**Hand-over after the visit: trackless pipe welding carriage with straight weaver**

The customer is a specialist maker of welding aids who sells through dealers, 300 carriages a year. Pipe shops and site crews weld girth seams with hand MIG/MAG guns and tire on the long ones. They want a small carriage that takes their own gun round the pipe and weaves it straight across the seam, with no track to fit first.

- **Work:** steel pipe from DN100 (114.3 mm) up, flat plate, and the inside of vessels from 800 mm. Walls from 4 mm, often rusty. The pipe lies at any angle, and its surface under the carriage can reach 100 °C.
- **Travel:** 0 to 650 mm/min, a full lap each way. If power fails, the carriage stays where it is.
- **Weave:** 32 mm wide, with the centre trimmed 5 mm either way, at up to 2,700 mm/min.
- **Gun:** the user's own. Neck 13 mm, others up to 18 mm; 3 kg with its hanging cable. Welding current must not reach the carriage.
- **Setting by hand:** 110 mm along the pipe, also while welding; 55 mm in height; gun leaning 20° either way along the travel.
- **Size and mass:** at most 16 kg without the gun. Everything but gun and cables stays within 250 mm of the work's surface, head upright.
- **Handling:** one person puts it on and takes it off without tools, pulling no more than 400 N.
- **Supply:** the maker's existing controller and power unit, 24 V and 5 A, with an RS-485 pair. A stop on the carriage halts travel, weave and arc.
- **Surroundings:** spatter and grinding dust.
- **Service:** dealers must reach the electronics without opening anything greased.

The maker has general machining and sheet-metal shops, and the usual suppliers for castings, mouldings, extrusions, gears, surface treatment, electronics and standard parts.

**Design reasoning**

## What the pipe asks of the carriage

I take x along the pipe, y along the travel and z away from the work, from the axles' height.

With 12.8 kg of carriage and 3 kg of gun, the weight is 155 N. It acts hardest on the drive halfway down a DN100 pipe. I put the centre of mass about 108 mm from the pipe's axis, so the treads must push 155 × 108 / 57 = 293 N. On 68 mm wheels that is 10 N m.

The gun overhangs the wheels, so one wheel carries more than its quarter. I estimate that each wheel must pull 320 N at a friction of 0.25.

## Holding on, driving and reaching the seam

| Choice | Option | Result |
|---|---|---|
| Holding | chain round the pipe | nothing to go round inside a vessel or on plate |
| | electromagnets | drop off when power fails |
| | **permanent-magnet wheels** | hold anywhere, but need a release |
| Drive | one axle | 2 × 440 × 0.25 = 220 N on thin rusty wall, short of 293 |
| | chain between the axles | a DN100 pipe rises 13 mm above the axles and meets its lower strand |
| | **worm over each axle** | lengthwise shaft at 31.5 mm, clear of the pipe |
| Cross rail | over the lid | its knob stands 260 mm above flat plate |
| | **on the front face** | the same knob stands 199 mm above plate |
| Weave | crank | the throw fixes the width |
| | **stepper, pinion and rack** | width and centre are set electrically |

The wheelbase is 160 mm. An arch 20 mm above the axles clears the smallest pipe. An arm brings the gun back midway between the axles, so it points at the pipe's centre on every diameter.

## Wheels that grip, and a way to let go

Each wheel is a samarium-cobalt ring, 64 × 40 × 12, between two steel poles. Ordinary neodymium grades stop near 80 °C; this magnet is rated for 300 °C. Aluminium hubs, stainless axles and stainless screws carry no flux past the pipe. The poles are spaced 12.1 mm apart by the hub, so the screws never clamp the brittle magnet.

I estimate 800 N a wheel on a 10 mm wall, 570 N on 3 mm, and 440 N on that with 0.5 mm of rust. All three need testing. The last is only 1.4 times the 320 N needed, and a wheel that lets go could drop the carriage on someone below. Before release the carriage must get a safety line that can catch it anywhere on its lap. That need is missed so far. Still to be worked out are the line's anchor over pipe, plate and vessel, how its slack is taken up while it winds round the pipe, and an eye on the carriage that bears the jerk of 15.8 kg.

Nobody pulls that off by hand. An M10 knob screw beside the far side plate tips the carriage onto the outer rims of the other wheels. It needs 2 × 800 × (122 + 23) / 191 = 1,215 N, plus about 50 N for weight, against a rating of 1,350 N. The spare 85 N rests on an estimate, and thicker walls may pull harder, so the rating must be settled from the measured pull. At the knob that is 0.16 × 1,350 × 0.010 = 2.2 N m. The same screw lowers the carriage without a snap.

Jacking also bends the axle, whereas in normal running the magnet's pull and the pipe's reaction cancel within the wheel. 800 N × 28.5 mm gives at most 23 N m, or about 90 MPa at the keyed 15 mm section. At the drive's peak, worm and treads push the axle the same way: 630 × 78 − 250 × 49.5 gives 37 N m, or about 93 MPa at its keyed 17 mm middle.

## Travel that cannot run back

A 25 W, 3,000 rpm motor gives 0.08 N m. Its 27:1 gearhead, a 1:1 spur pair and 30:1 worms make 810:1.

- **Torque:** 0.08 × 810 × 0.3 = 19 N m. I rate both axles together at 17 N m, against the 10 needed. Each worm set then carries 8.5 of its 10 N m; short peaks can reach 17, well past that, so before release the motor's current limit must come down or the worms' maker confirm the peak.
- **Speed:** 3,000 / 810 × π × 68 = 790 mm/min.
- **Holding:** the worm's lead angle is 4.8°, too shallow to be driven back.

Each worm shaft runs in its own two bushes. A crossed-slot coupler joins the shafts, so misalignment between the case and the end plates doesn't bind them. Each axle runs in two 6001-2RS bearings, with 0.15 mm behind each outer ring so that a warm axle is not clamped.

## The head: five settings and one motor

- **Along the pipe:** the rail slides on four PTFE-bronze strips. A play screw keeps 70 N of drag, so the seam can be trimmed under way. With the pipe upright the knob lifts 60 N more: 130 N × 5.4 mm = 0.7 N m.
- **Height:** a Tr 12 × 2 screw, self-locking at 3.3°, moves a bronze slider on two hardened rods. The slide has a second seat, which sets it 14 mm higher, for DN100 and for vessels.
- **Swivel and tilt:** 60° and 45° either way, each against stops.
- **Gun angle:** 25° either way, in an arc slot. Its lock screw takes a hex key, so setting the lean by hand is missed so far. A clamp worked by hand belongs at this slot, 16 mm from the pivot. Still to be worked out are its room beside the holder's foot and the tray, and whether a hand can tighten it enough to hold the gun with its hanging cable.
- **Weave:** 0.13 N m × 14 × 0.8 / 9 mm = 160 N at full speed; I rate it at 80 N. Lifting gun and tray on an upright pipe takes 35 N. The stops allow 44 mm, for a need of 42.

A slit phenolic sleeve insulates the gun's neck. One bored 13 mm takes no thicker neck, so the maker bores each sleeve to the neck named in the order, up to 18 mm.

## What the main pieces are made of

At 300 a year I choose machined and cut pieces, which need no dies or moulds of their own. Extruded lengths serve where the section is constant; the dies for rail and slide are the exception.

| Pieces | Material | Process and what it asks |
|---|---|---|
| Side and end plates, case halves, lid | 6061-T6, black anodised | milled; pockets with cutter radii, related seats in one set-up |
| Saddle, blocks, clamps, holder, tray, weaver plate | 6061-T6 | milled; slits cut last |
| Cross rail, slide body | 6063-T6 | extruded lengths, running faces milled |
| Axles | stainless 303 | turned, key seats milled |
| Poles, height screw | 11SMnPb30 | turned |
| Cross pinion | 42CrMo4 | turned, teeth cut |
| Worm shafts, spur gears, racks | C45 | turned and ground, or teeth cut |
| Slider, coupler, pinion bush | phosphor bronze | milled or turned |
| Deck | 5052-H32 | laser cut |
| Gaskets | NBR, foam | laser cut |

Bought: motors, magnets, worm sets, bearings, seals, ball guides, levers, knobs, handles and connectors.

## Keeping grease, dust and current apart

The worms run in a closed case with lip seals at the axles. A gasket and the deck shut its top, and the motor bracket houses the spur pair. The board lies above the deck, under a lid with a foam gasket. Wheel guards stand an even 3 mm off the treads, so spatter that passes the edge doesn't wedge.

The control cable enters at the rear; weaver and trigger leads plug into the lid. Inside, the lid's leads have enough slack to be plugged in with the lid held 150 mm up. The weaver lead's jacket is clamped inside the motor cover.

## Building and opening it

1. Assemble the wheels away from swarf.
2. Lay axles and worm shafts in one case half and close it.
3. Fit wheels, circlips and bearings, then gasket, deck, end plates and side plates.
4. Add motor, board and lid.
5. Slide in the rail, then mount height slide, weaver and gun.

A dealer reaches the board by taking off the cross rail's knob, which overhangs the front handle, and four lid screws; the grease case stays shut.

## Check against the brief

| Target | Verdict |
|---|---|
| DN100, plate, 800 mm vessels | met, with 20 − 13 = 7 mm under the top of the arch on DN100 and 34 − 31 = 3 mm under the side plates at the wheels on all three; DN100 and vessels use the second seat, and an 800 mm vessel brings the slider close to its lower stop |
| 4 mm rusty wall, any position | to be tested |
| 100 °C surface | magnets met, 300 °C; seals, grease, magnet glue and the closed electronics bay to be tested |
| 650 mm/min | met, 790 |
| Lap each way | cable run to be tested |
| Stays put without power | the worms lock; the wheels' grip is to be tested |
| Weave 32 ± 5 mm, 2,700 mm/min | met: 44 mm for 42, and 670 rpm / 14 × π × 18 mm = 2,700 mm/min |
| Necks 13 to 18 mm, 3 kg | met; the sleeve is bored to the neck and keeps (22 − 18) / 2 = 2 mm of wall at 18 |
| No welding current in the carriage | sleeve fitted; to be tested |
| 110 mm, 55 mm, 20° | ranges met: 125 mm, 65 mm, 25°, but setting the gun's lean by hand is missed: it is locked with a hex key and must get a lock worked by hand before release; over any one pipe the gun can use only part of the 65: from the weld on DN200 it rises 16 mm. The maker must say whether the 55 is meant over one pipe; if so, the slide must grow |
| 16 kg | met, 12.8 kg |
| 250 mm from the surface | met, about 220 at the top of the raised gun holder, in an 800 mm vessel |
| One person, 400 N | to be tested |
| 24 V, 5 A, RS-485 | met; travel's peak of 2.9 A leaves 2.1 A for weave and electronics, which need 9 W / 24 V = 0.4 A plus the stepper's losses, and 0.1 A |
| Stop | met; it feeds both drives and the trigger relay |
| Spatter and dust | to be tested |
| Electronics apart from gears | met |

The model doesn't yet have the safety line or the hand-worked lock for the gun's lean.

Weak spots:

- The weave has no brake. On an upright pipe the gun may sink to its stop when power fails. This stays open: the stepper needs a brake, unless the maker allows the sinking.
- The rail's strips stay flat up to an estimated 6.4 N m of roll, and head and gun make 5.7. This must be measured; if the rail rocks, the play screw has to give more drag.
- Close to the work, the height range allows only part of the 45° tilt.
- Changing the slide's seat takes four screws.
- The wheel guards have holes for wipers, but none are fitted. If dust costs grip in the test, they must be added.

design.py (build123d, millimetres) builds the pieces and their assembly, and ends with product, the parts list, where each made piece names the folder of its shop programs. Its other words: bodies: what moves as one, the first standing still; joins: how the copies of a body hold; joints: a tree, each at 0 in the pose drawn; flexible: thin and springy; stops: copies that meet at the end of a range; couples: gears, screws, belts and cables; cables: drawn only; order: each copy with the way it comes from, and how far; show: about six seconds of the product at work; stands: false if it is held, hung or bolted down; mounted: what a wall, door or bench holds; prop: only held or worked on; planet: wheels on a carrier; yearly: how many are made in a year; spec: the ratings, loads, sizes and flows of such a product; lead: screwed in along its way; drives: what moves each axis; tools: tool points with their payload. Part 1 of 4:

FILE: design.py
"""Trackless magnetic-wheel pipe welding carriage with a straight weaver.

x runs along the pipe, y is the way of travel, z points away from the pipe.
"""
from math import acos, atan, copysign, cos, hypot, pi, radians, sin, sqrt, tan

from build123d import *


X, Y, Z = Vector(1, 0, 0), Vector(0, 1, 0), Vector(0, 0, 1)
SIDES = (-1, 1)

# Metric screws
PITCH = {3: 0.5, 4: 0.7, 5: 0.8, 6: 1.0, 8: 1.25, 10: 1.5}
CLEAR = {3: 3.4, 4: 4.5, 5: 5.5, 6: 6.6, 8: 9.0}
COUNTERBORE = {3: 6.0, 4: 7.5}
SINK = 2.24  # ISO 10642 head, times d
LEAD_IN = 0.4
RUN, TIGHT = 0.04, 0.01  # a running fit comes off the shaft; a ball bearing's journal is k6
SLOT_PLAY = 0.1  # comes off a block or tongue that lies between two milled faces
BUSH, BUSH_OVER = (8, 12, 12), 0.03  # sintered, ISO 2795: bore, H7 seat, length; it is sold oversize, and its bore is H7 once pressed in
CUTTER_R = 3.2  # inside corners of pockets

# Pipe, the work: DN200
PIPE_D, PIPE_WALL = 219.1, 10
PIPE_END, PIPE_JOINT, PIPE_FAR = -254, -152, 260
SEAM_X, SEAM_W, SEAM_H, TACKS = -210, 16, 2, 12
PIPE_Z = PIPE_D / 2 + SEAM_H

TRAVEL_POSE, TILT_POSE, GUN_YAW = 6, 3, -40

# Wheels and axles
WHEEL_D, AXLE_Y, WHEEL_X = 68, 80, 49.5
AXLE_H = sqrt((PIPE_D + WHEEL_D) ** 2 / 4 - AXLE_Y**2)
POLE_W, POLE_PCD, POLE_SINK = 17, 32, 6
MAGNET_D, MAGNET_BORE, MAGNET_W, MAGNET_PLAY, GUARD_D = 64, 40, 12, 0.2, 66.6
HUB_D, HUB_IN, HUB_OUT = 24, 24.4, 21  # from the wheel's middle to the axle's shoulder and to the circlip
CLIP_T, CLIP_GROOVE = 1, (14.3, 1.1)  # DIN 471 for a 15 shaft
POLE_GAP = MAGNET_W + 0.1  # the screws clamp the hub's flange, never the brittle magnet
AXLE_WAY, AXLE_MID_D, AXLE_D, JOURNAL_D = 18, 17, 15, 12
KEY_W, KEY_L, KEY_DEPTH, KEY_TOP = 5, 20, 3, 2.3  # DIN 6885 A
AXLE_BEARING = (JOURNAL_D, 17.1, 28, 8)  # 6001-2RS: bore, inner ring, outside, width
AXLE_SEAT, SEAT_RELIEF, SEAL_D, SEAL_W = AXLE_BEARING[2] + 0.01, 23, 25, 4
AXLE_END_PLAY = 0.15  # behind each outer ring, so the side plates never clamp an axle's two bearings against each other

# Chassis
INNER_X, INNER_Y, WALL, BODY_TOP = 74, 100, 10, 105
LOBE_R, ARCH_TOP = 31, 20
LID_T, PANEL_T, LID_POCKET = 8, 3, (140, 168)
LID_LEDGE, LID_PLAY = 5, 0.3  # the lid lies in a rebate of each side plate
LID_SEAL_T, LID_SEAL_W, LID_SEAL_ROOM, LID_SEAL_Y = 1.5, 5, 1, 103.5  # foam, squeezed by a third when the lid's ends seat
WALL_TOP = BODY_TOP - LID_T
SIDE_SCREW_Z, LID_SCREW_X, LID_SCREW_Y, LID_SINK = (38, 60, 80), 70, 106, 3.3  # the lid's screws stand clear of the handles
DOWEL, DOWEL_SEAT, DOWEL_IN, DOWEL_ROOM = (4, 12), 3.98, 6, 6.5  # pressed into the case's ends and the end plates' edges
DOWEL_WAY, DOWEL_FLOAT = 4.02, 0.5  # each plate slips over its two pins with one round hole and one slot
END_DOWEL, SIDE_DOWEL_Z = (18, 26), 52
END_SCREW, END_SINK = (18.5, 39), 4.2  # beside the worm shaft, where they take its thrust; under the saddle
END_SEAL_T, END_SEAL_ROOM, END_SEAL_W, END_SEAL_HOLE = 1, 0.8, 27, (17, 18)  # squeezed by a fifth when the plate seats
GUARD_OUT, GUARD_LOW, GUARD_TOP, GUARD_IN, GUARD_R, GUARD_EDGE = 20, -4, 25, 14.5, 6, 2.5
NOSE_W, NOSE_OUT, NOSE_EDGE = 20, 28, 1
GUARD_SCREW, GUARD_SINK, GUARD_TOP_SCREW = (19, 8), 4, (40, 14.5)
WHEEL_GAP = 3  # even all round the tread: spatter that passes the guard's edge cannot wedge behind it
HANDLE_Y, HANDLE_PITCH, HANDLE_SEAT = 95, 120, 12
SOCKET_D, SOCKET_FLAT, PLUG_TOP = 16, 7, 37  # GX16, 15 over its flat
SOCKET_NUT_ROOM = 30  # takes a 19 box spanner
TRIGGER_SOCKET, WEAVER_SOCKET, CONTROL_SOCKET = (20, 16), (52, 33), (-40, 72)
STOP_BUTTON, TRIM_POT, POT_D = (2, -66), (-34, 40), 7
POT_SHAFT, TRIM_KNOB_D, TRIM_SCREW_Z = 6, 20, 9
PANEL_HOLE, PANEL_FLAT, POT_HOLE = SOCKET_D + 0.2, SOCKET_FLAT + 0.1, POT_D + 0.2

# Release jack
JACK_M, JACK_L, JACK_OUT, JACK_COLLAR, JACK_TIP = 10, 90, 34, (18, 2), -5  # fingers pass between knob and plate
JACK_NUT_W, JACK_NUT_H, JACK_NUT_R, JACK_NUT_SCREW = 36, 18, 10, (11, 7)
JACK_UP = ARCH_TOP + JACK_NUT_H - JACK_TIP  # out of its nut; with its tip at the arch it clears a 108 pipe
JACK_DOWN = JACK_UP - JACK_L  # 8 past the inside of a 700 shell

# Travel drive: 27:1 gearmotor, spur pair 1:1, a worm 30:1 over each axle
WORM_M, WORM_PITCH_D, WORM_WHEEL_Z, WORM_WHEEL_D, WORM_WHEEL_W, WORM_WHEEL_HUB = 1.5, 18, 30, 49, 12, (28, 23.6)
WORM_L, WORM_HUB, WORM_PIN_Z, WORM_BACKLASH = 24, (13, 8), -16, 0.1
WORM_Z = (WORM_PITCH_D + WORM_M * WORM_WHEEL_Z) / 2
WORM_LEAD, WORM_FLOOR = pi * WORM_M, WORM_Z - 10
WORM_BLOCK_Y, WORM_BLOCK_H, WORM_BLOCK_SCREW_X = 53.5, 18, 9
SHAFT_D, FLAT = 8, 0.5
THRUST_D, THRUST_W, WORM_END_PLAY = 16, 5, 0.1  # thrust ball bearing F8-16M
WORM_JOURNAL, THRUST_SEAT = SHAFT_D - RUN, THRUST_D + 0.02
COUPLER_D, COUPLER_WEB, TONGUE_W, TONGUE_L, COUPLER_GAP = 12, 3, 3, 3, 0.3  # Oldham coupling: each worm shaft follows its own two bushes
SPUR_M, SPUR_Z, SPUR_W, SPUR_HUB, SPUR_Y, BACKLASH = 1, 36, 6, (18, 9), -31, 0.08
MOTOR_Z = WORM_Z + SPUR_M * SPUR_Z + 0.15  # spread for the tolerance of gasket and screws
GEARHEAD_D, GEARHEAD_L, GEARHEAD_PILOT, GEARHEAD_PCD, MOTOR_SHAFT_L = 36, 34, 22, 28, 22
CASE_W, CASE_TOP, CASE_R, CASE_STEP, CASE_ROOM, CASE_GEAR_ROOM = 24, 44, 30, 17, 12, 20.5
CASE_LEDGE, CASE_FLOOR = (29, 6), ARCH_TOP + 4  # the ledge carries the deck on both sides of the motor bracket
END_WAY_W, END_WAY_Z, WORM_LIFT = 12, (25.5, 41), 3.7  # the worm's hub passes the case's end wall, with room to lift the worm over its wheel
WORM_ROOM_Y, GEAR_ROOM_Y, GEAR_ROOM_LOW = (27, INNER_Y - 4), (38.5, 47.5), 10.5
CASE_SCREWS, CASE_DOWEL, CASE_SINK = ((32, 16.5), (50, 3)), (106, 12), 14
GASKET_T, GASKET_FITTED, GEAR_WINDOW_W = 0.5, 0.4, 31
DECK_T, DECK_IN, DECK_GROOVE, DECK_SCREW_X, DECK_SCREW_Y = 3, 1.5, (3.4, 2), 18.5, 84
DECK_LOW = CASE_TOP + GASKET_FITTED
DECK_TOP, DECK_Z = DECK_LOW + DECK_T, DECK_LOW + DECK_T / 2
BRACKET_Y, BRACKET_T, BRACKET_H, BRACKET_FACE_Y, BRACKET_FOOT_Y, BRACKET_END_Y = 26, 8, 47, 53, 57.5, 62
GEAR_CAP_D, GEAR_CAP_W = 40, 5
BOARD_X, BOARD_SIZE, BOARD_T, BOARD_HOLES, BOARD_HOLE_D, STANDOFF_H, STANDOFF_D = 48.8, (48, 186), 1.6, (40, 130), 3.2, 8, 4.2
BOARD_PLUGS = {"control": (-3, 86), "trim": (-19, 48), "trigger": (18, 53), "weaver": (18, -26),
               "encoder": (-19, -2), "stop": (-3, -86), "motor": (-18, -48)}

# Cross rail
RAIL_Y, RAIL_Z, RAIL_AF, RAIL_EDGE, RAIL_BORE, RAIL_GAP = -143, 62, 26, 6, 9, 0.4
RAIL_VEE, VEE_RELIEF, LINER_Z = 4, 1, 9  # the hollow vee in the rail's back
LINER_T, LINER_W, LINER_L, LINER_PLAY = 1, 5, 62, 0.02  # the play is that of the open slit: the play screw takes it up
CROSS_TRAVEL, CROSS_IN = 125, 6
SADDLE_X, SADDLE_L, SADDLE_FRONT, SADDLE_LOW, SADDLE_TOP, SADDLE_EDGE, SADDLE_SLIT = -34, 64, 17, 18, 26, 7, 3
SADDLE_BACK = -RAIL_Y - INNER_Y - WALL
SADDLE_SCREWS = [(x, z) for x in (-21, 21) for z in (-8.5, 8.5)]
SADDLE_LEVER, PLAY_SCREW_SINK = (20, 19.5), 4.2
RAIL_X, RAIL_L = SADDLE_X - SADDLE_L / 2 - CROSS_IN, SADDLE_L + CROSS_TRAVEL
PINION_X, PINION_Y, PINION_TEETH, PINION_W, STEM_TOP = 2.5, 25, 18, 9, 92
CROSS_M, BUSH_D, BUSH_LOW, PINION_PILOT = 0.6, 12.5, 5, 8
RACK_W, CROSS_RACK_H, CROSS_RACK_X, CROSS_RACK_GAPS = 8, 8, (14, 178), (-6, 66)
CROSS_PITCH_Y = PINION_Y - CROSS_M * PINION_TEETH / 2
CROSS_RACK_Y = CROSS_PITCH_Y + CROSS_M - CROSS_RACK_H
CROSS_RACK_SCREWS = (CROSS_RACK_X[0] + 4.5, CROSS_RACK_X[1] - 4.5)
KNOB_D, KNOB_H, KNOB_HUB, KNOB_BORE_L, KNOB_SCREW_Z = 40, 13, (24, 14), 16, 7

# Swivel
BOSS_D, BOSS_L, SWIVEL = 28, 25, 60
BOSS_PILOT, SPIGOT = (12, 5), (8, 2)
BOSS_FLANGE_D, BOSS_FLANGE_W, BOSS_FLANGE_T, BOSS_SCREW = 41, 32, 6, (11.5, 12)  # its screws come out beside the height screw
SWIVEL_PIN, SWIVEL_PIN_SEAT, SWIVEL_PIN_IN, SWIVEL_PIN_R = (4, 14), 3.98, 10, 9.4
END_WASHER, DRAW_SCREW_L, DRAW_THREAD = (32, 4), 200, 15

# Height slide
SLIDE_W, SLIDE_D, SLIDE_LOW, SLIDE_TOP, SLIDE_FLOOR, SLIDE_GAP = 54, 25, -72, 52, 4, 35
SCREW_X, SCREW_D, SCREW_LEAD, SCREW_LOW = -13, 12, 2, -55  # Tr 12 x 2
ROD_X, ROD_Y, ROD_D, GIB_SCREW_Z = -18, 18, 6, (9, -17, -43)
ROD_GROOVE_W, GIB_ROOM = ROD_D + 0.02, 0.1  # milled; the gib screws set their rod to the slider, and its deeper groove backs it beyond them
ROD_END_PLAY = 0.5  # the sawn rods stay clear of the bearing block
SLIDE_END_T, SLIDE_END_SCREWS = 2, [(x, s * 24) for x in (-4, -21) for s in SIDES]
BLOCK_H, BLOCK_SCREW_Y, COLLAR = 14, 12.5, (14, 10)
SLIDER_H, SLIDER_Z, SLIDER_GAP, SLIDER_SCREW, HEIGHT_TRAVEL = 36, -5, 0.5, 12, 65
BLOCK_Z = SLIDE_TOP - BLOCK_H
HEIGHT_DOWN = SLIDE_LOW + SLIDER_H / 2 - SLIDER_Z
HEIGHT_UP = HEIGHT_DOWN + HEIGHT_TRAVEL
SLIDER_FRONT = -SLIDE_D - SCREW_X - SLIDER_GAP
HEEL_X, HEEL_Y, HEEL_H = 1, -9, BLOCK_Z - SLIDE_LOW - SLIDER_H - HEIGHT_TRAVEL  # the upper stop
BOSS_SEATS = (0, -14)  # on the second, the slide clears the inside of a 700 shell and the wire a 108 pipe
KNOB_Z = SLIDE_TOP + SLIDE_END_T + COLLAR[1]

# Weaver arm and its clamp
ARM_D, ARM_Z, ARM_OFF, ARM_L = 14, 7, 9.5, 79
ARM_SHANK, ARM_PCD, ARM_SINK, ARM_THREAD = 26, 18, 4.5, 12
CLAMP_BASE, LUG_W, LUG_H, LUG_NOSE, LUG_R, LUG_LEVER, LUG_SLIT = (42, 4), 15, 22, 20, 6, 11.3, 1.5
TILT, TILT_FLATS_TO = 45, CLAMP_BASE[0] / 2 + 1

# Weaver
PLATE, PLATE_T, ARM_AT = (152, 72), 10, (58, -15)
FLANGE_W, FLANGE_T, FLANGE_SCREWS = 80, 3, [(a * 34, b * 31.5) for a in SIDES for b in SIDES]
COVER_W, COVER_WALL, COVER_R, COVER_L, CAP_T, WEAVE_MOTOR_X = 48, 2, 2.5, 97, 2, -16
PLUG_L, CAP_PLUG_L, COVER_SCREW_X, GROMMETS = 10, 8, 15, {"lead": (-82, -2, 10), "sensor": (-25, -12.5, 6)}
LEAD_D, LEAD_GRIP, LEAD_CLAMP, LEAD_SCREW_Z, CAP_RIB = 6, 5.2, (8, 3, 23), 8, 10  # the clamp inside the cover squeezes the lead's jacket
WEAVE, WEAVE_M, WEAVE_RACK_H, WEAVE_RACK_X, WEAVE_RACK_SCREWS = 22, 1, 8.5, (-45, 15), (-37, -5)  # stroke 42 and 1 to spare at each end
WEAVE_PITCH_R, WEAVE_HUB_D, WEAVE_SET_SCREWS = WEAVE_M * PINION_TEETH / 2, 15, (-3, 4)
WEAVE_RACK_LOW = -WEAVE_PITCH_R + WEAVE_M - WEAVE_RACK_H
WEAVE_RACK_SCREW_Z = WEAVE_RACK_LOW + 3.1
GUIDE_Z, GUIDE_H, GUIDE_BLOCK, GUIDE_RAIL, GUIDE_HOLES = 21, 10, (40, 8, 20), (90, 6.5, 9), (8, 7.5)  # MGN9H
GUIDE_THREAD, GUIDE_SINK, RAIL_SINK, GUIDE_SEAT, GUIDE_FIT = 3, 5.5, 5.5, 1, 0.2
GUIDE_TOP = GUIDE_H - GUIDE_SEAT
FLANGE_RING, FLANGE_SEAT, PINION_WAY, PINION_LEAD = (38, 42, 2), 2.5, 22, 1
RAIL_SCREW_X, BUFFER, BUFFER_Y, BUFFER_Z = (-30, -10, 10, 30), (8, 3), 4.8, 4.5
TRAY, TRAY_GAP, TRAY_WALL, TRAY_FLOOR, TRAY_BACK = (116, 70), 0.5, 3, 18.5, 21.5
STOP_LUG, STOP_X = (6, 9, 18), TRAY[0] / 2 - TRAY_WALL - BUFFER[1] - WEAVE  # the lugs stand further out than pinion and sensor
SENSOR, SENSOR_ROOM, GEARHEAD_ROOM, STEPPER_L = (24, -12.5), 11, GEARHEAD_D + 1, 38

# Gun holder
PIVOT, HOLDER_T, HOLDER_EAR, EAR_SLOT, GUN_TILT = (31, 54, -11), 6, (20, 78), (6, 30, 69), 25
HOLDER_Z, FOOT_W, FOOT_SCREW_X, LOCK_R, GUN_X = (-18, 40), 20, 13, 16, -51
FOOT_Y = TRAY_BACK - PIVOT[1]
PIVOT_PIN = (10, HOLDER_T + 0.1)  # its washer seats on the pin, so the clamp swings freely
JAW_W, JAW_H, JAW_END, JAW_LEVER_Y, JAW_SLIT = 40, 32, 28, 18.5, 2
GUN_BORE, SLEEVE_RIM, SLEEVE_SLIT = 22, (26, 2), 1.5
NECK_D, NECK_LOW, NECK_TOP, NECK_R, NECK_BEND, NOZZLE = 13, -42, 65, 60, 55, (18, -66, -19)
# Gun grip along its length: x, underside, top, width
GRIP = [(7, -13, 28, 30), (30, -15, 25, 35), (55, -15, 24, 35), (80, -11, 28, 33),
        (105, -6, 32, 31), (130, -5, 34, 31), (155, -8, 35, 33), (181, -16, 37, 40)]
# Trigger housing from the grip down: z, front, rear, width
TRIGGER_HOUSING = [(8, 8, 104, 29), (-4, 8, 89, 32), (-14, 8.5, 80, 31), (-25, 9, 74, 27), (-36, 10, 69, 21)]
FINGER_GROOVES = [(99, -7), (112, -5.3), (125, -5), (138, -5.4), (151, -7.2), (164, -10.3)]
GUN_NUT, GUN_MOUTH = Pos(184, 0, 5) * Rot(0, 112, 0), 17
NOZZLE_SEAM, TRIGGER_RIBS, TRIGGER_RIB_PITCH, TRIGGER_SLOPE = -46, 5, 2.4, 22

LOW, HIGH = (Align.CENTER, Align.CENTER, Align.MIN), (Align.CENTER, Align.CENTER, Align.MAX)


# ---------------------------------------------------------------- features

def block(xs, ys, zs, mode=Mode.ADD):
    with Locations(Pos(*(sum(v) / 2 for v in (xs, ys, zs)))):
        Box(*(abs(b - a) for a, b in (xs, ys, zs)), mode=mode)


def hole(spots, way, d, depth, lead=0):
    with Locations(*(Plane(p, z_dir=way) for p in spots)):
        Cylinder(d / 2, depth, align=LOW, mode=Mode.SUBTRACT)
        if lead:
            Cone(d / 2 + lead, d / 2, lead, align=LOW, mode=Mode.SUBTRACT)


def tapped(spots, way, m, depth):
    """A blind thread, drilled three pitches deeper."""
    hole(spots, way, m, depth)
    hole(spots, way, m - PITCH[m], depth + 3 * PITCH[m])


def counterbored(spots, way, m, sink, depth):
    hole(spots, way, CLEAR[m], depth)
    hole(spots, way, COUNTERBORE[m], sink)


def countersunk(spots, way, m, depth):
    hole(spots, way, CLEAR[m], depth, (SINK * m - CLEAR[m]) / 2)


def ring_of(pcd, count, start=0):
    return [(pcd / 2 * cos(a), pcd / 2 * sin(a)) for a in (radians(start + k * 360 / count) for k in range(count))]


def turned(outline):
    """The half section (r, z) of a round piece, to revolve about z."""
    with BuildSketch(Plane.XZ) as half:
        Polygon(*outline, align=None)
    return half.sketch


def stepped(steps, bore=0, edge=LEAD_IN):
    """Outline of a shaft or sleeve from (diameter, z from, z to) steps, with its outside corners chamfered."""
    points = []
    for k, (d, z0, z1) in enumerate(steps):
        before, after = (steps[j][0] if 0 <= j < len(steps) else 0 for j in (k - 1, k + 1))
        points += [(d / 2 - edge, z0), (d / 2, z0 + edge)] if d > before + 2 * edge else [(d / 2, z0)]
        points += [(d / 2, z1 - edge), (d / 2 - edge, z1)] if d > after + 2 * edge else [(d / 2, z1)]
    z0, z1, r = steps[0][1], steps[-1][2], bore / 2
    return points + ([(r + edge, z1), (r, z1 - edge), (r, z0 + edge), (r + edge, z0)] if bore else [(0, z1), (0, z0)])


def rounded(plane, us, vs, r):
    with BuildSketch(plane) as sketch:
        with Locations((sum(us) / 2, sum(vs) / 2)):
            RectangleRounded(abs(us[1] - us[0]), abs(vs[1] - vs[0]), r)
    return sketch.sketch


def facing_y(y):
    """A sketch plane with x and z as its axes; it extrudes toward -y."""
    return Plane.XZ.offset(-y)


def teeth(module, count, backlash, z):
    """Involute outline, 20 degrees, with a tooth on +x."""
    pitch_r = module * count / 2
    base_r, root_r, tip_r = pitch_r * cos(radians(20)), pitch_r - 1.25 * module, pitch_r + module
    involute = lambda r: tan(acos(base_r / r)) - acos(base_r / r)
    half = lambda r: (pi * module / 2 - backlash) / (2 * pitch_r) + involute(pitch_r) - involute(max(r, base_r))
    polar = lambda r, a: (r * cos(a), r * sin(a))
    start = max(base_r, root_r)
    radii = (start, start + 0.4 * (tip_r - start), tip_r)
    with BuildSketch(Plane.XY.offset(z)) as sketch:
        with BuildLine():
            for k in range(count):
                a, step = 2 * pi * k / count, 2 * pi / count
                for s in SIDES:
                    ThreePointArc(*(polar(r, a + s * half(r)) for r in radii))
                    if root_r < base_r:
                        Line(polar(root_r, a + s * half(start)), polar(start, a + s * half(start)))
                Line(polar(tip_r, a - half(tip_r)), polar(tip_r, a + half(tip_r)))
                Line(polar(root_r, a + half(start)), polar(root_r, a + step - half(start)))
        make_face()
    return sketch.sketch


def rack_gaps(plane, module, centres):
    """Tooth gaps of a rack whose pitch line is the plane's x axis; the teeth point along its y."""
    root, top = (pi * module / 4 + BACKLASH / 2 + h * module * tan(radians(20)) for h in (-1.25, 1.5))
    with BuildSketch(plane) as sketch:
        with Locations(*((x, 0) for x in centres)):
            Polygon((-root, -1.25 * module), (root, -1.25 * module), (top, 1.5 * module), (-top, 1.5 * module), align=None)
    return sketch.sketch


def helical_groove(d, depth, root_w, angle, lead, turns):
    """Cuts a right-hand groove about z that passes +x at z = 0; with a negative depth, into the wall of a bore."""
    top_w, root, top = root_w + 2 * (abs(depth) + 0.2) * tan(radians(angle / 2)), d / 2 - depth, d / 2 + copysign(0.2, depth)
    corners = [(root, -root_w / 2), (top, -top_w / 2), (top, top_w / 2), (root, root_w / 2)]
    section = Face(Wire.make_polygon([(r, 0, z) for r, z in corners]))
    one_turn = Solid.sweep(section, Wire([Edge.make_helix(lead, lead, d / 2)]), is_frenet=True)
    for k in turns:
        add(one_turn.moved(Pos(0, 0, k * lead)), mode=Mode.SUBTRACT, clean=False)


def keyway(bore, length):
    block((0, bore / 2 + KEY_TOP), (-KEY_W / 2, KEY_W / 2), (-length / 2, length / 2), Mode.SUBTRACT)


def flat(z0, z1):
    """The flat on an 8 mm shaft that a set screw bears on."""
    block((SHAFT_D / 2 - FLAT, SHAFT_D), (-SHAFT_D, SHAFT_D), (z0, z1), Mode.SUBTRACT)


def socket_hole(plane):
    """Panel hole of a GX16 socket, with the flat that keeps it from turning."""
    with BuildSketch(plane) as sketch:
        Circle(PANEL_HOLE / 2)
        with Locations((PANEL_FLAT, 0)):
            Rectangle(PANEL_HOLE, PANEL_HOLE, align=(Align.MIN, Align.CENTER), mode=Mode.SUBTRACT)
    return sketch.sketch


def arched(lobe_r, top):
    """Side view of the chassis: a lobe round each axle, and an arch that clears a 108 pipe."""
    drop = (AXLE_Y**2 - (lobe_r + ARCH_TOP) ** 2) / (2 * (lobe_r + ARCH_TOP))
    share = (drop + ARCH_TOP) / hypot(AXLE_Y, drop)
    meet, end = (AXLE_Y * share, drop * (share - 1)), AXLE_Y + lobe_r
    with BuildSketch(Plane.YZ) as sketch:
        with BuildLine():
            ThreePointArc((-meet[0], meet[1]), (0, ARCH_TOP), meet)
            for s in SIDES:
                ThreePointArc((s * meet[0], meet[1]), (s * AXLE_Y, -lobe_r), (s * end, 0))
            Polyline((-end, 0), (-end, top), (end, top), (end, 0))
        make_face()
    return sketch.sketch


def dowel_ways(round_at, slot_at, way):
    """A round hole that locates a plate, and a slot toward it that only keeps the plate from turning."""
    hole([round_at], way, DOWEL_WAY, DOWEL_ROOM, LEAD_IN)
    with BuildSketch(Plane(slot_at, x_dir=Vector(slot_at) - Vector(round_at), z_dir=way), mode=Mode.PRIVATE) as slot:
        SlotCenterToCenter(2 * DOWEL_FLOAT, DOWEL_WAY)
    return slot.sketch


# ---------------------------------------------------------------- chassis

SIDE_SCREWS = [(WALL, s * (INNER_Y + WALL / 2), z) for s in SIDES for z in SIDE_SCREW_Z]
GUARD_SCREWS = [(s * GUARD_SCREW[0], GUARD_OUT, GUARD_SCREW[1]) for s in SIDES]
GUARD_TOP_SCREWS = [(s * GUARD_TOP_SCREW[0], GUARD_TOP_SCREW[1], GUARD_TOP) for s in SIDES]
END_SCREWS = [(s * END_SCREW[0], WALL, END_SCREW[1]) for s in SIDES]
PLATE_LOW, LID_X = CASE_STEP + 3, INNER_X + LID_LEDGE - LID_PLAY
LID_SCREWS = [(a * LID_SCREW_X, b * LID_SCREW_Y, 0) for a in SIDES for b in SIDES]
HANDLE_SCREWS = [(a * HANDLE_PITCH / 2, b * HANDLE_Y, 0) for b in SIDES for a in SIDES]
DECK_SCREWS = [(s * DECK_SCREW_X, y) for s in SIDES for y in (-DECK_SCREW_Y, BRACKET_Y, BRACKET_FOOT_Y, DECK_SCREW_Y)]
BRACKET_SCREWS, BRACKET_FOOT_SCREWS = ([(s * DECK_SCREW_X, -y, 0) for s in SIDES] for y in (BRACKET_Y, BRACKET_FOOT_Y))
END_DOWELS = [(s * END_DOWEL[0], 0, END_DOWEL[1]) for s in SIDES]
SIDE_DOWELS = [(s * INNER_X, WALL / 2, SIDE_DOWEL_Z) for s in SIDES]
WORM_BLOCK_SCREWS = [(s * WORM_BLOCK_SCREW_X, 0, WORM_BLOCK_H) for s in SIDES]
JACK_NUT_SCREWS = [(0, s * JACK_NUT_SCREW[0], JACK_NUT_SCREW[1]) for s in SIDES]
BOARD_SCREWS = [(a * BOARD_HOLES[0] / 2, b * BOARD_HOLES[1] / 2) for a in SIDES for b in SIDES]
GEARHEAD_SCREWS = ring_of(GEARHEAD_PCD, 4, 45)


def side_wall(front):
    """A side wall, with +x outside; front is the sign of y at the end where its round dowel hole lies."""
    seats = [(0, s * AXLE_Y, 0) for s in SIDES]
    with BuildPart() as plate:
        extrude(arched(LOBE_R, BODY_TOP), WALL, dir=X)
        fillet(plate.edges().filter_by(Axis.X).group_by(Axis.Z)[-1], 2)
        hole(seats, X, AXLE_SEAT, AXLE_BEARING[3] + AXLE_END_PLAY, LEAD_IN)  # 6001 seats, H7: the plate slides off its bearings
        hole(seats, X, SEAT_RELIEF, AXLE_BEARING[3] + 0.6)  # clears the inner ring
        hole(SIDE_SCREWS, -X, CLEAR[4], WALL)
        extrude(dowel_ways(*((0, s * (INNER_Y + WALL / 2), SIDE_DOWEL_Z) for s in (front, -front)), X), DOWEL_ROOM, mode=Mode.SUBTRACT)
        block((0, LID_LEDGE), (-AXLE_Y - LOBE_R, AXLE_Y + LOBE_R), (WALL_TOP, BODY_TOP), Mode.SUBTRACT)
        with BuildSketch(Plane.YZ):  # takes the deck's edge
            with Locations((0, DECK_Z)):
                SlotCenterToCenter(2 * (INNER_Y + DECK_GROOVE[1]), DECK_GROOVE[0])
        extrude(amount=DECK_GROOVE[1], mode=Mode.SUBTRACT)
    return plate.part


def make_side_plate():
    return side_wall(1)


def make_jack_plate():
    """The side plate away from the arc."""
    with BuildPart() as plate:
        add(side_wall(-1))
        hole([(0, y, ARCH_TOP + z) for _, y, z in JACK_NUT_SCREWS], X, CLEAR[6], WALL)
    return plate.part


def make_jack_nut():
    with BuildPart() as nut:
        with BuildSketch() as plan:
            Rectangle(JACK_OUT + JACK_NUT_R, JACK_NUT_W, align=(Align.MIN, Align.CENTER))
            fillet(plan.vertices().group_by(Axis.X)[-1], JACK_NUT_R)
        extrude(amount=JACK_NUT_H)
        hole([(JACK_OUT, 0, 0)], Z, JACK_M, JACK_NUT_H)
        tapped(JACK_NUT_SCREWS, X, 6, 17)
    return nut.part


def end_plate():
    """An end wall with its two wheel guards and the nose over the worm shaft; +y is outside."""
    with BuildPart() as plate:
        block((-INNER_X, INNER_X), (0, WALL), (PLATE_LOW, WALL_TOP))
        with BuildSketch(facing_y(GUARD_OUT)) as guards:
            with Locations(*((s * (GUARD_IN + INNER_X) / 2, (GUARD_LOW + GUARD_TOP) / 2) for s in SIDES)):
                Rectangle(INNER_X - GUARD_IN, GUARD_TOP - GUARD_LOW)
            fillet(guards.vertices().group_by(Axis.Y)[-1], GUARD_R)
        extrude(amount=GUARD_OUT - WALL)
        rim = plate.edges().group_by(Axis.Y)[-1]
        chamfer([e for e in rim if e.center().Z > GUARD_LOW + 1], GUARD_EDGE)
        with BuildSketch(facing_y(NOSE_OUT)):
            with Locations((0, WORM_Z)):
                Circle(NOSE_W / 2)
                Rectangle(NOSE_W, WORM_Z - GUARD_LOW, align=(Align.CENTER, Align.MAX))
        extrude(amount=NOSE_OUT - WALL)
        chamfer(plate.edges().group_by(Axis.Y)[-1], NOSE_EDGE)
        for s in SIDES:
            hole([(s * CASE_W, AXLE_Y - INNER_Y, 0)], s * X, WHEEL_D + 2 * WHEEL_GAP, INNER_X - CASE_W)
        block((-INNER_X, INNER_X), (0, DECK_GROOVE[1]), [DECK_Z + s * DECK_GROOVE[0] / 2 for s in SIDES], Mode.SUBTRACT)  # takes the deck's edge
        block([s * (END_SEAL_W / 2 + 0.3) for s in SIDES], (0, END_SEAL_ROOM), (PLATE_LOW, DECK_Z), Mode.SUBTRACT)  # takes the end gasket
        extrude(dowel_ways(*END_DOWELS, Y), DOWEL_ROOM, mode=Mode.SUBTRACT)
        hole([(0, END_SEAL_ROOM, WORM_Z)], Y, THRUST_SEAT, THRUST_W, LEAD_IN)  # F8-16M seat
        hole([(0, END_SEAL_ROOM, WORM_Z)], Y, BUSH[1], THRUST_W + BUSH[2])
        hole([(0, NOSE_OUT, WORM_Z)], -Y, 6, NOSE_OUT - END_SEAL_ROOM - THRUST_W - BUSH[2])  # oils the bush
        counterbored(END_SCREWS, -Y, 4, END_SINK, WALL)
        counterbored(GUARD_SCREWS, -Y, 3, GUARD_SINK, GUARD_OUT - WALL)
        tapped(GUARD_TOP_SCREWS, -Z, 3, 6)  # for a wheel wiper; a screw keeps spatter out of each
        for s, dowel in zip(SIDES, SIDE_DOWELS):
            tapped([(s * INNER_X, WALL / 2, z) for z in SIDE_SCREW_Z], -s * X, 4, 12)
            hole([dowel], -s * X, DOWEL_SEAT, DOWEL_IN)
        tapped([(s * LID_SCREW_X, LID_SCREW_Y - INNER_Y, WALL_TOP) for s in SIDES], -Z, 3, 9)
    return plate.part


def make_front_plate():
    with BuildPart() as plate:
        add(end_plate())
        hole([(-SADDLE_X - x, 0, RAIL_Z + z) for x, z in SADDLE_SCREWS], Y, CLEAR[5], WALL)
    return plate.part


def make_rear_plate():
    socket = (CONTROL_SOCKET[0], 0, CONTROL_SOCKET[1])
    with BuildPart() as plate:
        add(end_plate())
        extrude(socket_hole(Plane(socket, x_dir=X, z_dir=Y)), WALL, mode=Mode.SUBTRACT)
        hole([socket], Y, SOCKET_NUT_ROOM, WALL - PANEL_T)
    return plate.part


def make_case_half():
    """Half of the grease case between the wheels."""
    axles = [(0, s * AXLE_Y, 0) for s in SIDES]
    with BuildPart() as case:
        extrude(arched(CASE_R, CASE_TOP), CASE_W, dir=X)
        for s in SIDES:
            extrude(rounded(Plane.YZ, (s * INNER_Y, s * (INNER_Y + 20)), (CASE_STEP, CASE_TOP + 10), 3), CASE_W, mode=Mode.SUBTRACT)
            extrude(rounded(Plane.YZ, [s * y for y in WORM_ROOM_Y], (WORM_FLOOR, CASE_TOP + 10), CUTTER_R), CASE_ROOM, mode=Mode.SUBTRACT)
            extrude(rounded(Plane.YZ, [s * y for y in GEAR_ROOM_Y], (GEAR_ROOM_LOW, CASE_TOP + 10), CUTTER_R), CASE_GEAR_ROOM, mode=Mode.SUBTRACT)
            block((0, END_WAY_W / 2), (s * AXLE_Y, s * INNER_Y), END_WAY_Z, Mode.SUBTRACT)
        block((0, CASE_ROOM), (-GEAR_ROOM_Y[0], GEAR_ROOM_Y[0]), (CASE_FLOOR, CASE_TOP), Mode.SUBTRACT)
        block((CASE_W, CASE_LEDGE[0]), (-INNER_Y, INNER_Y), (CASE_TOP - CASE_LEDGE[1], CASE_TOP))
        hole(axles, X, WORM_WHEEL_D + 1, CASE_ROOM)
        hole(axles, X, AXLE_WAY, CASE_W)
        hole([(CASE_W, y, z) for _, y, z in axles], -X, SEAL_D, SEAL_W, LEAD_IN)
        counterbored([(CASE_W, y, z) for y, z in CASE_SCREWS], -X, 4, CASE_SINK, CASE_W)
        tapped([(0, -y, z) for y, z in CASE_SCREWS], X, 4, 12)
        hole([(0, s * CASE_DOWEL[0], CASE_DOWEL[1]) for s in SIDES], X, 3, 7)
        tapped([(DECK_SCREW_X, s * y, CASE_TOP) for s in SIDES for y in (BRACKET_Y, BRACKET_FOOT_Y, DECK_SCREW_Y)], -Z, 4, 9)
        tapped([(WORM_BLOCK_SCREW_X, s * WORM_BLOCK_Y, WORM_FLOOR) for s in SIDES], -Z, 3, 8)
        for s in SIDES:
            tapped([(GUARD_SCREW[0], s * (INNER_Y + WALL), GUARD_SCREW[1])], -s * Y, 3, 7.5)
            tapped([(END_SCREW[0], s * INNER_Y, END_SCREW[1])], -s * Y, 4, 9.5)
            hole([(END_DOWEL[0], s * INNER_Y, END_DOWEL[1])], -s * Y, DOWEL_SEAT, DOWEL_IN)
    return case.part


def make_worm_block():
    """Carries the worm shaft on the inner side of a worm."""
    with BuildPart() as bearing:
        Box(2 * CASE_ROOM - SLOT_PLAY, BUSH[2], WORM_BLOCK_H, align=LOW)
        chamfer(bearing.edges().filter_by(Axis.Y).group_by(Axis.Z)[0], 1)
        hole([(0, BUSH[2] / 2, WORM_Z - WORM_FLOOR)], -Y, BUSH[1], BUSH[2], LEAD_IN)
        hole(WORM_BLOCK_SCREWS, -Z, CLEAR[3], WORM_BLOCK_H)
    return bearing.part


def make_gasket():
    """Shuts the case, and the seam between deck and motor bracket"""
    with BuildPart() as gasket:
        with BuildSketch():
            Rectangle(2 * CASE_LEDGE[0], 2 * INNER_Y)
        extrude(amount=GASKET_T)
        extrude(rounded(Plane.XY, [s * GEAR_WINDOW_W / 2 for s in SIDES], [-y for y in GEAR_ROOM_Y], 1), GASKET_T, mode=Mode.SUBTRACT)
        hole([(x, y, 0) for x, y in DECK_SCREWS] + BRACKET_SCREWS + BRACKET_FOOT_SCREWS, Z, CLEAR[4], GASKET_T)
    return gasket.part


def make_end_gasket():
    """Seals an end plate to the case, round the worm shaft"""
    with BuildPart() as gasket:
        with BuildSketch():
            Rectangle(END_SEAL_W, CASE_TOP - PLATE_LOW)
            RectangleRounded(*END_SEAL_HOLE, 2, mode=Mode.SUBTRACT)
        extrude(amount=END_SEAL_T)
    return gasket.part


def make_lid_gasket():
    """Closed-cell foam, stuck under the lid's rim"""
    outside = Vector(LID_X - 0.2, LID_SEAL_Y - 0.2)
    with BuildPart() as gasket:
        with BuildSketch():
            RectangleRounded(2 * outside.X, 2 * outside.Y, 1)
            RectangleRounded(2 * (outside.X - LID_SEAL_W), 2 * (outside.Y - LID_SEAL_W), 1, mode=Mode.SUBTRACT)
        extrude(amount=LID_SEAL_T)
    return gasket.part


def make_deck():
    """Floor of the electronics bay."""
    with BuildPart() as deck:
        with BuildSketch():
            RectangleRounded(2 * (INNER_X + DECK_IN), 2 * (INNER_Y + DECK_IN), 1)
        extrude(amount=DECK_T)
        extrude(rounded(Plane.XY, (-CASE_W - 0.3, CASE_W + 0.3), (-BRACKET_END_Y - 0.3, BRACKET_T / 2 - BRACKET_Y + 0.3), 0.5), DECK_T, mode=Mode.SUBTRACT)
        hole([(x, y, 0) for x, y in DECK_SCREWS], Z, CLEAR[4], DECK_T)
        hole([(BOARD_X + x, y, 0) for x, y in BOARD_SCREWS], Z, STANDOFF_D, DECK_T)
    return deck.part


def make_lid():
    with BuildPart() as lid:
        Box(2 * LID_X, 2 * (INNER_Y + WALL), LID_T, align=HIGH)
        block((-LID_X, LID_X), (-LID_SEAL_Y, LID_SEAL_Y), (-LID_T, LID_SEAL_ROOM - LID_T), Mode.SUBTRACT)
        with BuildSketch(Plane.XY.offset(-LID_T)):
            RectangleRounded(*LID_POCKET, 8)
        extrude(amount=LID_T - PANEL_T, mode=Mode.SUBTRACT)
        for socket in (TRIGGER_SOCKET, WEAVER_SOCKET):
            extrude(socket_hole(Plane((*socket, -LID_T))), LID_T, mode=Mode.SUBTRACT)
        hole([(*STOP_BUTTON, 0)], -Z, PANEL_HOLE, LID_T)
        hole([(*TRIM_POT, 0)], -Z, POT_HOLE, LID_T)
        hole(HANDLE_SCREWS, -Z, 6, LID_T)
        counterbored(LID_SCREWS, -Z, 3, LID_SINK, LID_T)
    return lid.part


def make_motor_bracket():
    """Carries the travel motor and houses the spur pair, so the grease stays out of the electronics bay"""
    axis_z, back, floor = MOTOR_Z - DECK_LOW, BRACKET_T / 2 - BRACKET_Y, -BRACKET_T / 2 - BRACKET_Y
    with BuildPart() as bracket:
        block((-CASE_W, CASE_W), (-BRACKET_FACE_Y, back), (0, BRACKET_H))
        block((-CASE_W, CASE_W), (-BRACKET_END_Y, -BRACKET_FACE_Y), (0, DECK_T))
        hole([(0, -BRACKET_FACE_Y, axis_z)], Y, GEAR_CAP_D, BRACKET_FACE_Y + floor, 0.2)
        # The lower gear comes up through this window, and a key reaches the upper one's set screw
        extrude(rounded(Plane.XY, [s * GEAR_WINDOW_W / 2 for s in SIDES], (-GEAR_ROOM_Y[1], SPUR_Y - 0.5), CUTTER_R), axis_z / 2, mode=Mode.SUBTRACT)
        hole([(0, back, axis_z)], -Y, GEARHEAD_PILOT, BRACKET_T, LEAD_IN)
        hole([(x, back, axis_z + z) for x, z in GEARHEAD_SCREWS], -Y, CLEAR[3], BRACKET_T)
        hole(BRACKET_SCREWS, Z, CLEAR[4], BRACKET_H)
        hole(BRACKET_FOOT_SCREWS, Z, CLEAR[4], DECK_T)
    return bracket.part


def make_board():
    with BuildPart() as board:
        Box(*BOARD_SIZE, BOARD_T, align=LOW)
        hole([(x, y, 0) for x, y in BOARD_SCREWS], Z, BOARD_HOLE_D, BOARD_T)
    return board.part


# ---------------------------------------------------------------- wheels and travel drive

AXLE_STEP, CLIP_X, AXLE_END = WHEEL_X - HUB_IN, WHEEL_X + HUB_OUT, INNER_X + AXLE_BEARING[3] - 0.4
AXLE = stepped([(JOURNAL_D + TIGHT, -AXLE_END, -INNER_X), (AXLE_D - 0.02, -INNER_X, -AXLE_STEP), (AXLE_MID_D - 0.02, -AXLE_STEP, AXLE_STEP),
                (AXLE_D - 0.02, AXLE_STEP, INNER_X), (JOURNAL_D + TIGHT, INNER_X, AXLE_END)])
CLIP_SEATS = [s * (CLIP_X + CLIP_GROOVE[1] / 2) for s in SIDES]
KEY_SEATS = [(-WHEEL_X, AXLE_D), (0, AXLE_MID_D), (WHEEL_X, AXLE_D)]
WHEEL_HUB = stepped([(HUB_D - 0.02, -HUB_IN, -POLE_GAP / 2), (MAGNET_BORE - MAGNET_PLAY, -POLE_GAP / 2, POLE_GAP / 2), (HUB_D - 0.02, POLE_GAP / 2, HUB_OUT)], AXLE_D)
POLE_SCREWS = ring_of(POLE_PCD, 3, 30)
POLE_RING = stepped([(WHEEL_D, 0, POLE_W)], HUB_D, 0.8)
GUARD_RING = stepped([(GUARD_D, -MAGNET_W / 2, MAGNET_W / 2)], MAGNET_D + MAGNET_PLAY, 0.2)
WORM_D = WORM_PITCH_D + 2 * WORM_M
WORM_DEPTH, WORM_END = 2.25 * WORM_M, INNER_Y + END_SEAL_ROOM - AXLE_Y - WORM_END_PLAY
WORM_ROOT_W = WORM_LEAD / 2 - 2.5 * WORM_M * tan(radians(20)) + WORM_BACKLASH
WORM = stepped([(WORM_HUB[0], -WORM_L / 2 - WORM_HUB[1], -WORM_L / 2), (WORM_D, -WORM_L / 2, WORM_L / 2), (11, WORM_L / 2, WORM_END)], SHAFT_D)
WORM_WHEEL = stepped([(WORM_WHEEL_HUB[0], -WORM_WHEEL_HUB[1] / 2, -WORM_WHEEL_W / 2), (WORM_WHEEL_D, -WORM_WHEEL_W / 2, WORM_WHEEL_W / 2),
                      (WORM_WHEEL_HUB[0], WORM_WHEEL_W / 2, WORM_WHEEL_HUB[1] / 2)], AXLE_MID_D)
WORM_HOB_R = WORM_PITCH_D / 2 + 1.25 * WORM_M
WORM_SHAFT_START, WORM_SHAFT_END = COUPLER_WEB / 2, INNER_Y + END_SEAL_ROOM + THRUST_W + BUSH[2] - 1
WORM_SHAFT = stepped([(WORM_JOURNAL, WORM_SHAFT_START, WORM_SHAFT_END)])
WORM_SHAFT_FLAT = (-SPUR_Y - 1, SPUR_HUB[1] - SPUR_Y + 1)
TONGUE_T, TONGUE_CUT = TONGUE_W - SLOT_PLAY, TONGUE_L + COUPLER_GAP
COUPLER = stepped([(COUPLER_D, -COUPLER_WEB / 2 - TONGUE_L, COUPLER_WEB / 2 + TONGUE_L)])
SPUR_GEAR = stepped([(SPUR_HUB[0], 0, SPUR_HUB[1]), (SPUR_M * (SPUR_Z + 2), SPUR_HUB[1], SPUR_HUB[1] + SPUR_W)], SHAFT_D)


def make_axle():
    with BuildPart() as axle:
        revolve(turned(AXLE), Axis.Z)
        for z, d in KEY_SEATS:
            with BuildSketch(Plane.YZ.offset(d / 2 - KEY_DEPTH)):
                with Locations((0, z)):
                    SlotOverall(KEY_L, KEY_W, rotation=90)
            extrude(amount=KEY_W, mode=Mode.SUBTRACT)
        with BuildSketch(Plane.XZ):  # the circlips' grooves
            with Locations(*((CLIP_GROOVE[0] / 2, z) for z in CLIP_SEATS)):
                Rectangle(AXLE_D, CLIP_GROOVE[1], align=(Align.MIN, Align.CENTER))
        revolve(axis=Axis.Z, mode=Mode.SUBTRACT)
    return axle.part


def make_wheel_hub():
    with BuildPart() as hub:
        revolve(turned(WHEEL_HUB), Axis.Z)
        keyway(AXLE_D, 2 * HUB_IN)
        for s in SIDES:
            tapped([(s * x, s * y, s * POLE_GAP / 2) for x, y in POLE_SCREWS], -s * Z, 3, 7)
    return hub.part


def make_pole_ring():
    """The tread is knurled on the lathe and drawn smooth"""
    with BuildPart() as pole:
        revolve(turned(POLE_RING), Axis.Z)
        counterbored([(x, y, POLE_W) for x, y in POLE_SCREWS], -Z, 3, POLE_SINK, POLE_W)
    return pole.part


def make_guard_ring():
    with BuildPart() as guard:
        revolve(turned(GUARD_RING), Axis.Z)
    return guard.part


def make_worm():
    with BuildPart() as worm:
        revolve(turned(WORM), Axis.Z)
        hole([(WORM_HUB[0] / 2, 0, WORM_PIN_Z)], -X, 3, WORM_HUB[0])
        helical_groove(WORM_D, WORM_DEPTH, WORM_ROOT_W, 40, WORM_LEAD, range(-4, 4))
    return worm.part


def worm_flank(r, z, side):
    """A point on the flank of a worm wheel's tooth gap, at radius r in the plane z: as far as the worm's thread sweeps while both turn."""
    sweep = []
    for a in (radians(k / 4) for k in range(-120, 121)):
        depth = WORM_Z - r * cos(a)
        if hypot(depth, z) < WORM_HOB_R + 1e-6:
            half = WORM_LEAD / 4 + (WORM_PITCH_D / 2 - hypot(depth, z)) * tan(radians(20))
            thread = side * half + WORM_LEAD * atan(z / depth) / (2 * pi)
            sweep.append(side * (a - (r * sin(a) - thread) / (WORM_M * WORM_WHEEL_Z / 2)))
    return r * cos(max(sweep)), side * r * sin(max(sweep))

def make_worm_wheel():
    """Throated, so that each tooth bears on the worm along a line"""
    with BuildPart() as gap:
        for z in (k * (WORM_WHEEL_W + 0.4) / 4 for k in range(-2, 3)):
            root, outside = WORM_Z - sqrt(WORM_HOB_R**2 - z**2), WORM_WHEEL_D / 2 + 0.2
            flanks = [[worm_flank(root + share * (outside - root), z, s) for share in (0, 0.15, 0.4, 0.7, 1)] for s in SIDES]
            with BuildSketch(Plane.XY.offset(z)):
                with BuildLine():
                    for flank in flanks:
                        Spline(*flank)
                    for end in (0, -1):
                        Line(flanks[0][end], flanks[1][end])
                make_face()
        loft()
    with BuildPart() as wheel:
        revolve(turned(WORM_WHEEL), Axis.Z)
        Torus(WORM_Z, WORM_PITCH_D / 2 - WORM_M, mode=Mode.SUBTRACT)
        with PolarLocations(0, WORM_WHEEL_Z, 180 / WORM_WHEEL_Z):
            add(gap.part, mode=Mode.SUBTRACT)
        keyway(AXLE_MID_D, WORM_WHEEL_HUB[1])
    return wheel.part


def tongued_shaft(turn):
    """A worm's shaft, with the tongue that lies in the coupler; turn is the angle from the pin's axis to the tongue's cheeks."""
    with BuildPart() as shaft:
        revolve(turned(WORM_SHAFT), Axis.Z)
        hole([(SHAFT_D, 0, AXLE_Y + WORM_PIN_Z)], -X, 3, 2 * SHAFT_D)
        with BuildSketch(Plane.XY.offset(WORM_SHAFT_START)):
            with PolarLocations(TONGUE_T / 2, 2, turn):
                Rectangle(SHAFT_D, 2 * SHAFT_D, align=(Align.MIN, Align.CENTER))
        extrude(amount=TONGUE_CUT, mode=Mode.SUBTRACT)
    return shaft.part


def make_worm_shaft():
    """The front one, which carries the spur gear"""
    with BuildPart() as shaft:
        add(tongued_shaft(0))
        flat(*WORM_SHAFT_FLAT)
    return shaft.part


def make_rear_worm_shaft():
    return tongued_shaft(90)


def make_coupler():
    """Its two slots cross."""
    with BuildPart() as coupler:
        revolve(turned(COUPLER), Axis.Z)
        slot, across = (-TONGUE_W / 2, TONGUE_W / 2), (-COUPLER_D, COUPLER_D)
        block(slot, across, (-COUPLER_WEB / 2, -COUPLER_D), Mode.SUBTRACT)
        block(across, slot, (COUPLER_WEB / 2, COUPLER_D), Mode.SUBTRACT)
    return coupler.part


def make_spur_gear():
    with BuildPart() as gear:
        extrude(teeth(SPUR_M, SPUR_Z, BACKLASH, SPUR_HUB[1]), SPUR_W, dir=Z)
        revolve(turned(stepped([(SPUR_HUB[0], 0, SPUR_HUB[1] + 1)])), Axis.Z)
        hole([(0, 0, 0)], Z, SHAFT_D, SPUR_HUB[1], LEAD_IN)
        hole([(0, 0, SPUR_HUB[1] + SPUR_W)], -Z, SHAFT_D, SPUR_W, LEAD_IN)
        hole([(SPUR_HUB[0] / 2, 0, SPUR_HUB[1] / 2)], -X, 5, SPUR_HUB[0] / 2)
    return gear.part


# ---------------------------------------------------------------- cross rail and swivel

RAIL_R, RAIL_FLAT, RAIL_LIP = RAIL_AF / 2, RAIL_AF / 2 - RAIL_EDGE, RAIL_AF / 2 + RAIL_VEE
# Upper half of the rail's section, from its front to its back: a vee stands out in front, and a hollow one lies behind
RAIL_HALF = [(-RAIL_R, RAIL_FLAT), (-RAIL_FLAT, RAIL_R), (RAIL_LIP, RAIL_R), (RAIL_LIP, RAIL_FLAT + RAIL_VEE),
             (RAIL_R - VEE_RELIEF, RAIL_FLAT - VEE_RELIEF), (RAIL_R, RAIL_FLAT - 2 * VEE_RELIEF)]
RACK_WAY = CROSS_PITCH_Y + CROSS_M + 0.5
# The rail runs on a liner at each of its four milled faces (y, z, turn); the two vees bear against roll with an arm of 26
LINERS = [(y, s * LINER_Z, middle - s * 45) for y, middle in ((LINER_Z - RAIL_R - RAIL_FLAT, -90), (LINER_Z + RAIL_EDGE, 90)) for s in SIDES]
CROSS_GAPS = [SADDLE_X + PINION_X - RAIL_X + k * pi * CROSS_M for k in range(CROSS_RACK_GAPS[0], CROSS_RACK_GAPS[1] + 1)]
STEM = [(SHAFT_D - RUN, -PINION_W / 2 - PINION_PILOT, -PINION_W / 2), (CROSS_M * (PINION_TEETH + 2), -PINION_W / 2, PINION_W / 2), (SHAFT_D - RUN, PINION_W / 2, STEM_TOP)]
PINION_BUSH = stepped([(BUSH_D + BUSH_OVER, BUSH_LOW, SADDLE_TOP)], SHAFT_D)
SWIVEL_BOSS = stepped([(SPIGOT[0] - 0.02, -BOSS_L - SPIGOT[1], -BOSS_L), (BOSS_FLANGE_D, -BOSS_L, BOSS_FLANGE_T - BOSS_L), (BOSS_D, BOSS_FLANGE_T - BOSS_L, 0),
                       (BOSS_PILOT[0] - RUN, 0, BOSS_PILOT[1])])
WASHER = stepped([(END_WASHER[0], 0, END_WASHER[1])], 8.4)
BOSS_SCREWS = [(a * BOSS_SCREW[0], b * BOSS_SCREW[1]) for a in SIDES for b in SIDES]


def both_halves(half):
    return [(y, -z) for y, z in half] + half[::-1]


def saddle_way():
    """Section of the rail's way, with room for the rack and a seat for each liner."""
    with BuildSketch() as way:
        Polygon(*both_halves(RAIL_HALF[:4] + [(RAIL_R, RAIL_FLAT)]), align=None)
        offset(amount=RAIL_GAP, kind=Kind.INTERSECTION)
        Rectangle(RACK_WAY, RACK_W + 1, align=(Align.MIN, Align.CENTER))
        with Locations(*(Location((y, z), turn) for y, z, turn in LINERS)):
            Rectangle(LINER_W + 0.5, LINER_T + LINER_PLAY, align=(Align.CENTER, Align.MAX))
    return way.sketch


def make_saddle():
    half, pinion = SADDLE_L / 2, [(PINION_X, PINION_Y, SADDLE_TOP)]
    with BuildPart() as saddle:
        with BuildSketch(Plane.YZ.offset(-half)) as section:
            Polygon((-SADDLE_FRONT, -SADDLE_LOW), (SADDLE_BACK, -SADDLE_LOW), (SADDLE_BACK, SADDLE_TOP), (-SADDLE_FRONT, SADDLE_TOP), align=None)
            chamfer(section.vertices().group_by(Axis.Y)[0].sort_by(Axis.X)[0], SADDLE_EDGE)
            add(saddle_way(), mode=Mode.SUBTRACT)
        extrude(amount=SADDLE_L)
        block((-half, half), (-SADDLE_SLIT / 2, SADDLE_SLIT / 2), (0, SADDLE_TOP), Mode.SUBTRACT)
        hole(pinion, -Z, BUSH_D, SADDLE_TOP + PINION_W / 2 + 0.1, LEAD_IN)
        hole(pinion, -Z, SHAFT_D, SADDLE_TOP + SADDLE_LOW)
        hole([(SADDLE_LEVER[0], -SADDLE_FRONT, SADDLE_LEVER[1])], Y, CLEAR[6], SADDLE_FRONT)
        tapped([(SADDLE_LEVER[0], 0, SADDLE_LEVER[1])], Y, 6, 17)
        # The play screw draws the slit in until the rail slides with 70 N of drag, which keeps the liners flat up to 6.4 N m of roll; it stays set while the lever is open
        counterbored([(-SADDLE_LEVER[0], -SADDLE_FRONT, SADDLE_LEVER[1])], Y, 4, PLAY_SCREW_SINK, SADDLE_FRONT)
        tapped([(-SADDLE_LEVER[0], 0, SADDLE_LEVER[1])], Y, 4, 14)
        tapped([(x, SADDLE_BACK, z) for x, z in SADDLE_SCREWS], -Y, 5, 11.5)
    return saddle.part


def make_cross_rail():
    with BuildPart() as rail:
        with BuildSketch(Plane.YZ):
            Polygon(*both_halves(RAIL_HALF), align=None)
            Circle(RAIL_BORE / 2, mode=Mode.SUBTRACT)
        extrude(amount=RAIL_L)
        hole([(0, 0, 0)], X, BOSS_PILOT[0], BOSS_PILOT[1] + 1, LEAD_IN)
        with BuildSketch(Plane.YZ):  # the swivel's two stop pins run here
            for middle in (0, 180):
                with BuildLine(mode=Mode.PRIVATE) as path:
                    CenterArc((0, 0), SWIVEL_PIN_R, middle - SWIVEL + 0.9, 2 * SWIVEL - 1.8)
                SlotArc(path.line.edge(), SWIVEL_PIN[0] + 0.3)
        extrude(amount=SWIVEL_PIN[1] - SWIVEL_PIN_IN + 0.5, mode=Mode.SUBTRACT)
        with BuildSketch(facing_y(RAIL_AF / 2)):
            with Locations((sum(CROSS_RACK_X) / 2, 0)):
                SlotCenterToCenter(CROSS_RACK_X[1] - CROSS_RACK_X[0], RACK_W + 0.1)
        extrude(amount=RAIL_AF / 2 - CROSS_RACK_Y, mode=Mode.SUBTRACT)
        hole([(x, CROSS_RACK_Y, 0) for x in CROSS_RACK_SCREWS], -Y, 3, CROSS_RACK_Y)
    return rail.part


def make_cross_rack():
    pitch_y = CROSS_RACK_H - CROSS_M
    with BuildPart() as rack:
        block(CROSS_RACK_X, (0, CROSS_RACK_H), (-RACK_W / 2, RACK_W / 2))
        extrude(rack_gaps(Plane((0, pitch_y, 0)), CROSS_M, CROSS_GAPS), RACK_W, both=True, mode=Mode.SUBTRACT)
        counterbored([(x, CROSS_RACK_H, 0) for x in CROSS_RACK_SCREWS], -Y, 3, 3, CROSS_RACK_H)
    return rack.part


def make_cross_pinion():
    with BuildPart() as pinion:
        revolve(turned(stepped([(SHAFT_D - RUN, STEM[0][1], STEM_TOP)])), Axis.Z)
        extrude(teeth(CROSS_M, PINION_TEETH, BACKLASH, -PINION_W / 2), PINION_W, dir=Z)
        flat(STEM_TOP - KNOB_BORE_L + 2, STEM_TOP)
    return pinion.part


def make_pinion_bush():
    with BuildPart() as bush:
        revolve(turned(PINION_BUSH), Axis.Z)
    return bush.part


def make_swivel_boss():
    with BuildPart() as boss:
        revolve(turned(SWIVEL_BOSS), Axis.Z)
        tapped([(0, 0, BOSS_PILOT[1])], -Z, 8, DRAW_THREAD)
        for s in SIDES:
            block((-BOSS_FLANGE_D, BOSS_FLANGE_D), (s * BOSS_FLANGE_W / 2, s * BOSS_FLANGE_D), (-BOSS_L, 0), Mode.SUBTRACT)
        hole([(z, y, -BOSS_L) for y, z in BOSS_SCREWS], Z, 4, BOSS_FLANGE_T)
        hole([(0, s * SWIVEL_PIN_R, 0) for s in SIDES], -Z, SWIVEL_PIN_SEAT, SWIVEL_PIN_IN)
    return boss.part


def make_end_washer():
    with BuildPart() as washer:
        revolve(turned(WASHER), Axis.Z)
    return washer.part


# ---------------------------------------------------------------- height slide

THREAD_DEPTH, THREAD_ROOT_W = 1.25, 0.6
NUT_BORE, NUT_ROOT_W, NUT_L, NUT_RELIEF = SCREW_D - SCREW_LEAD, THREAD_ROOT_W + 0.1, 18, 13
SCREW_TOP = KNOB_Z + KNOB_BORE_L
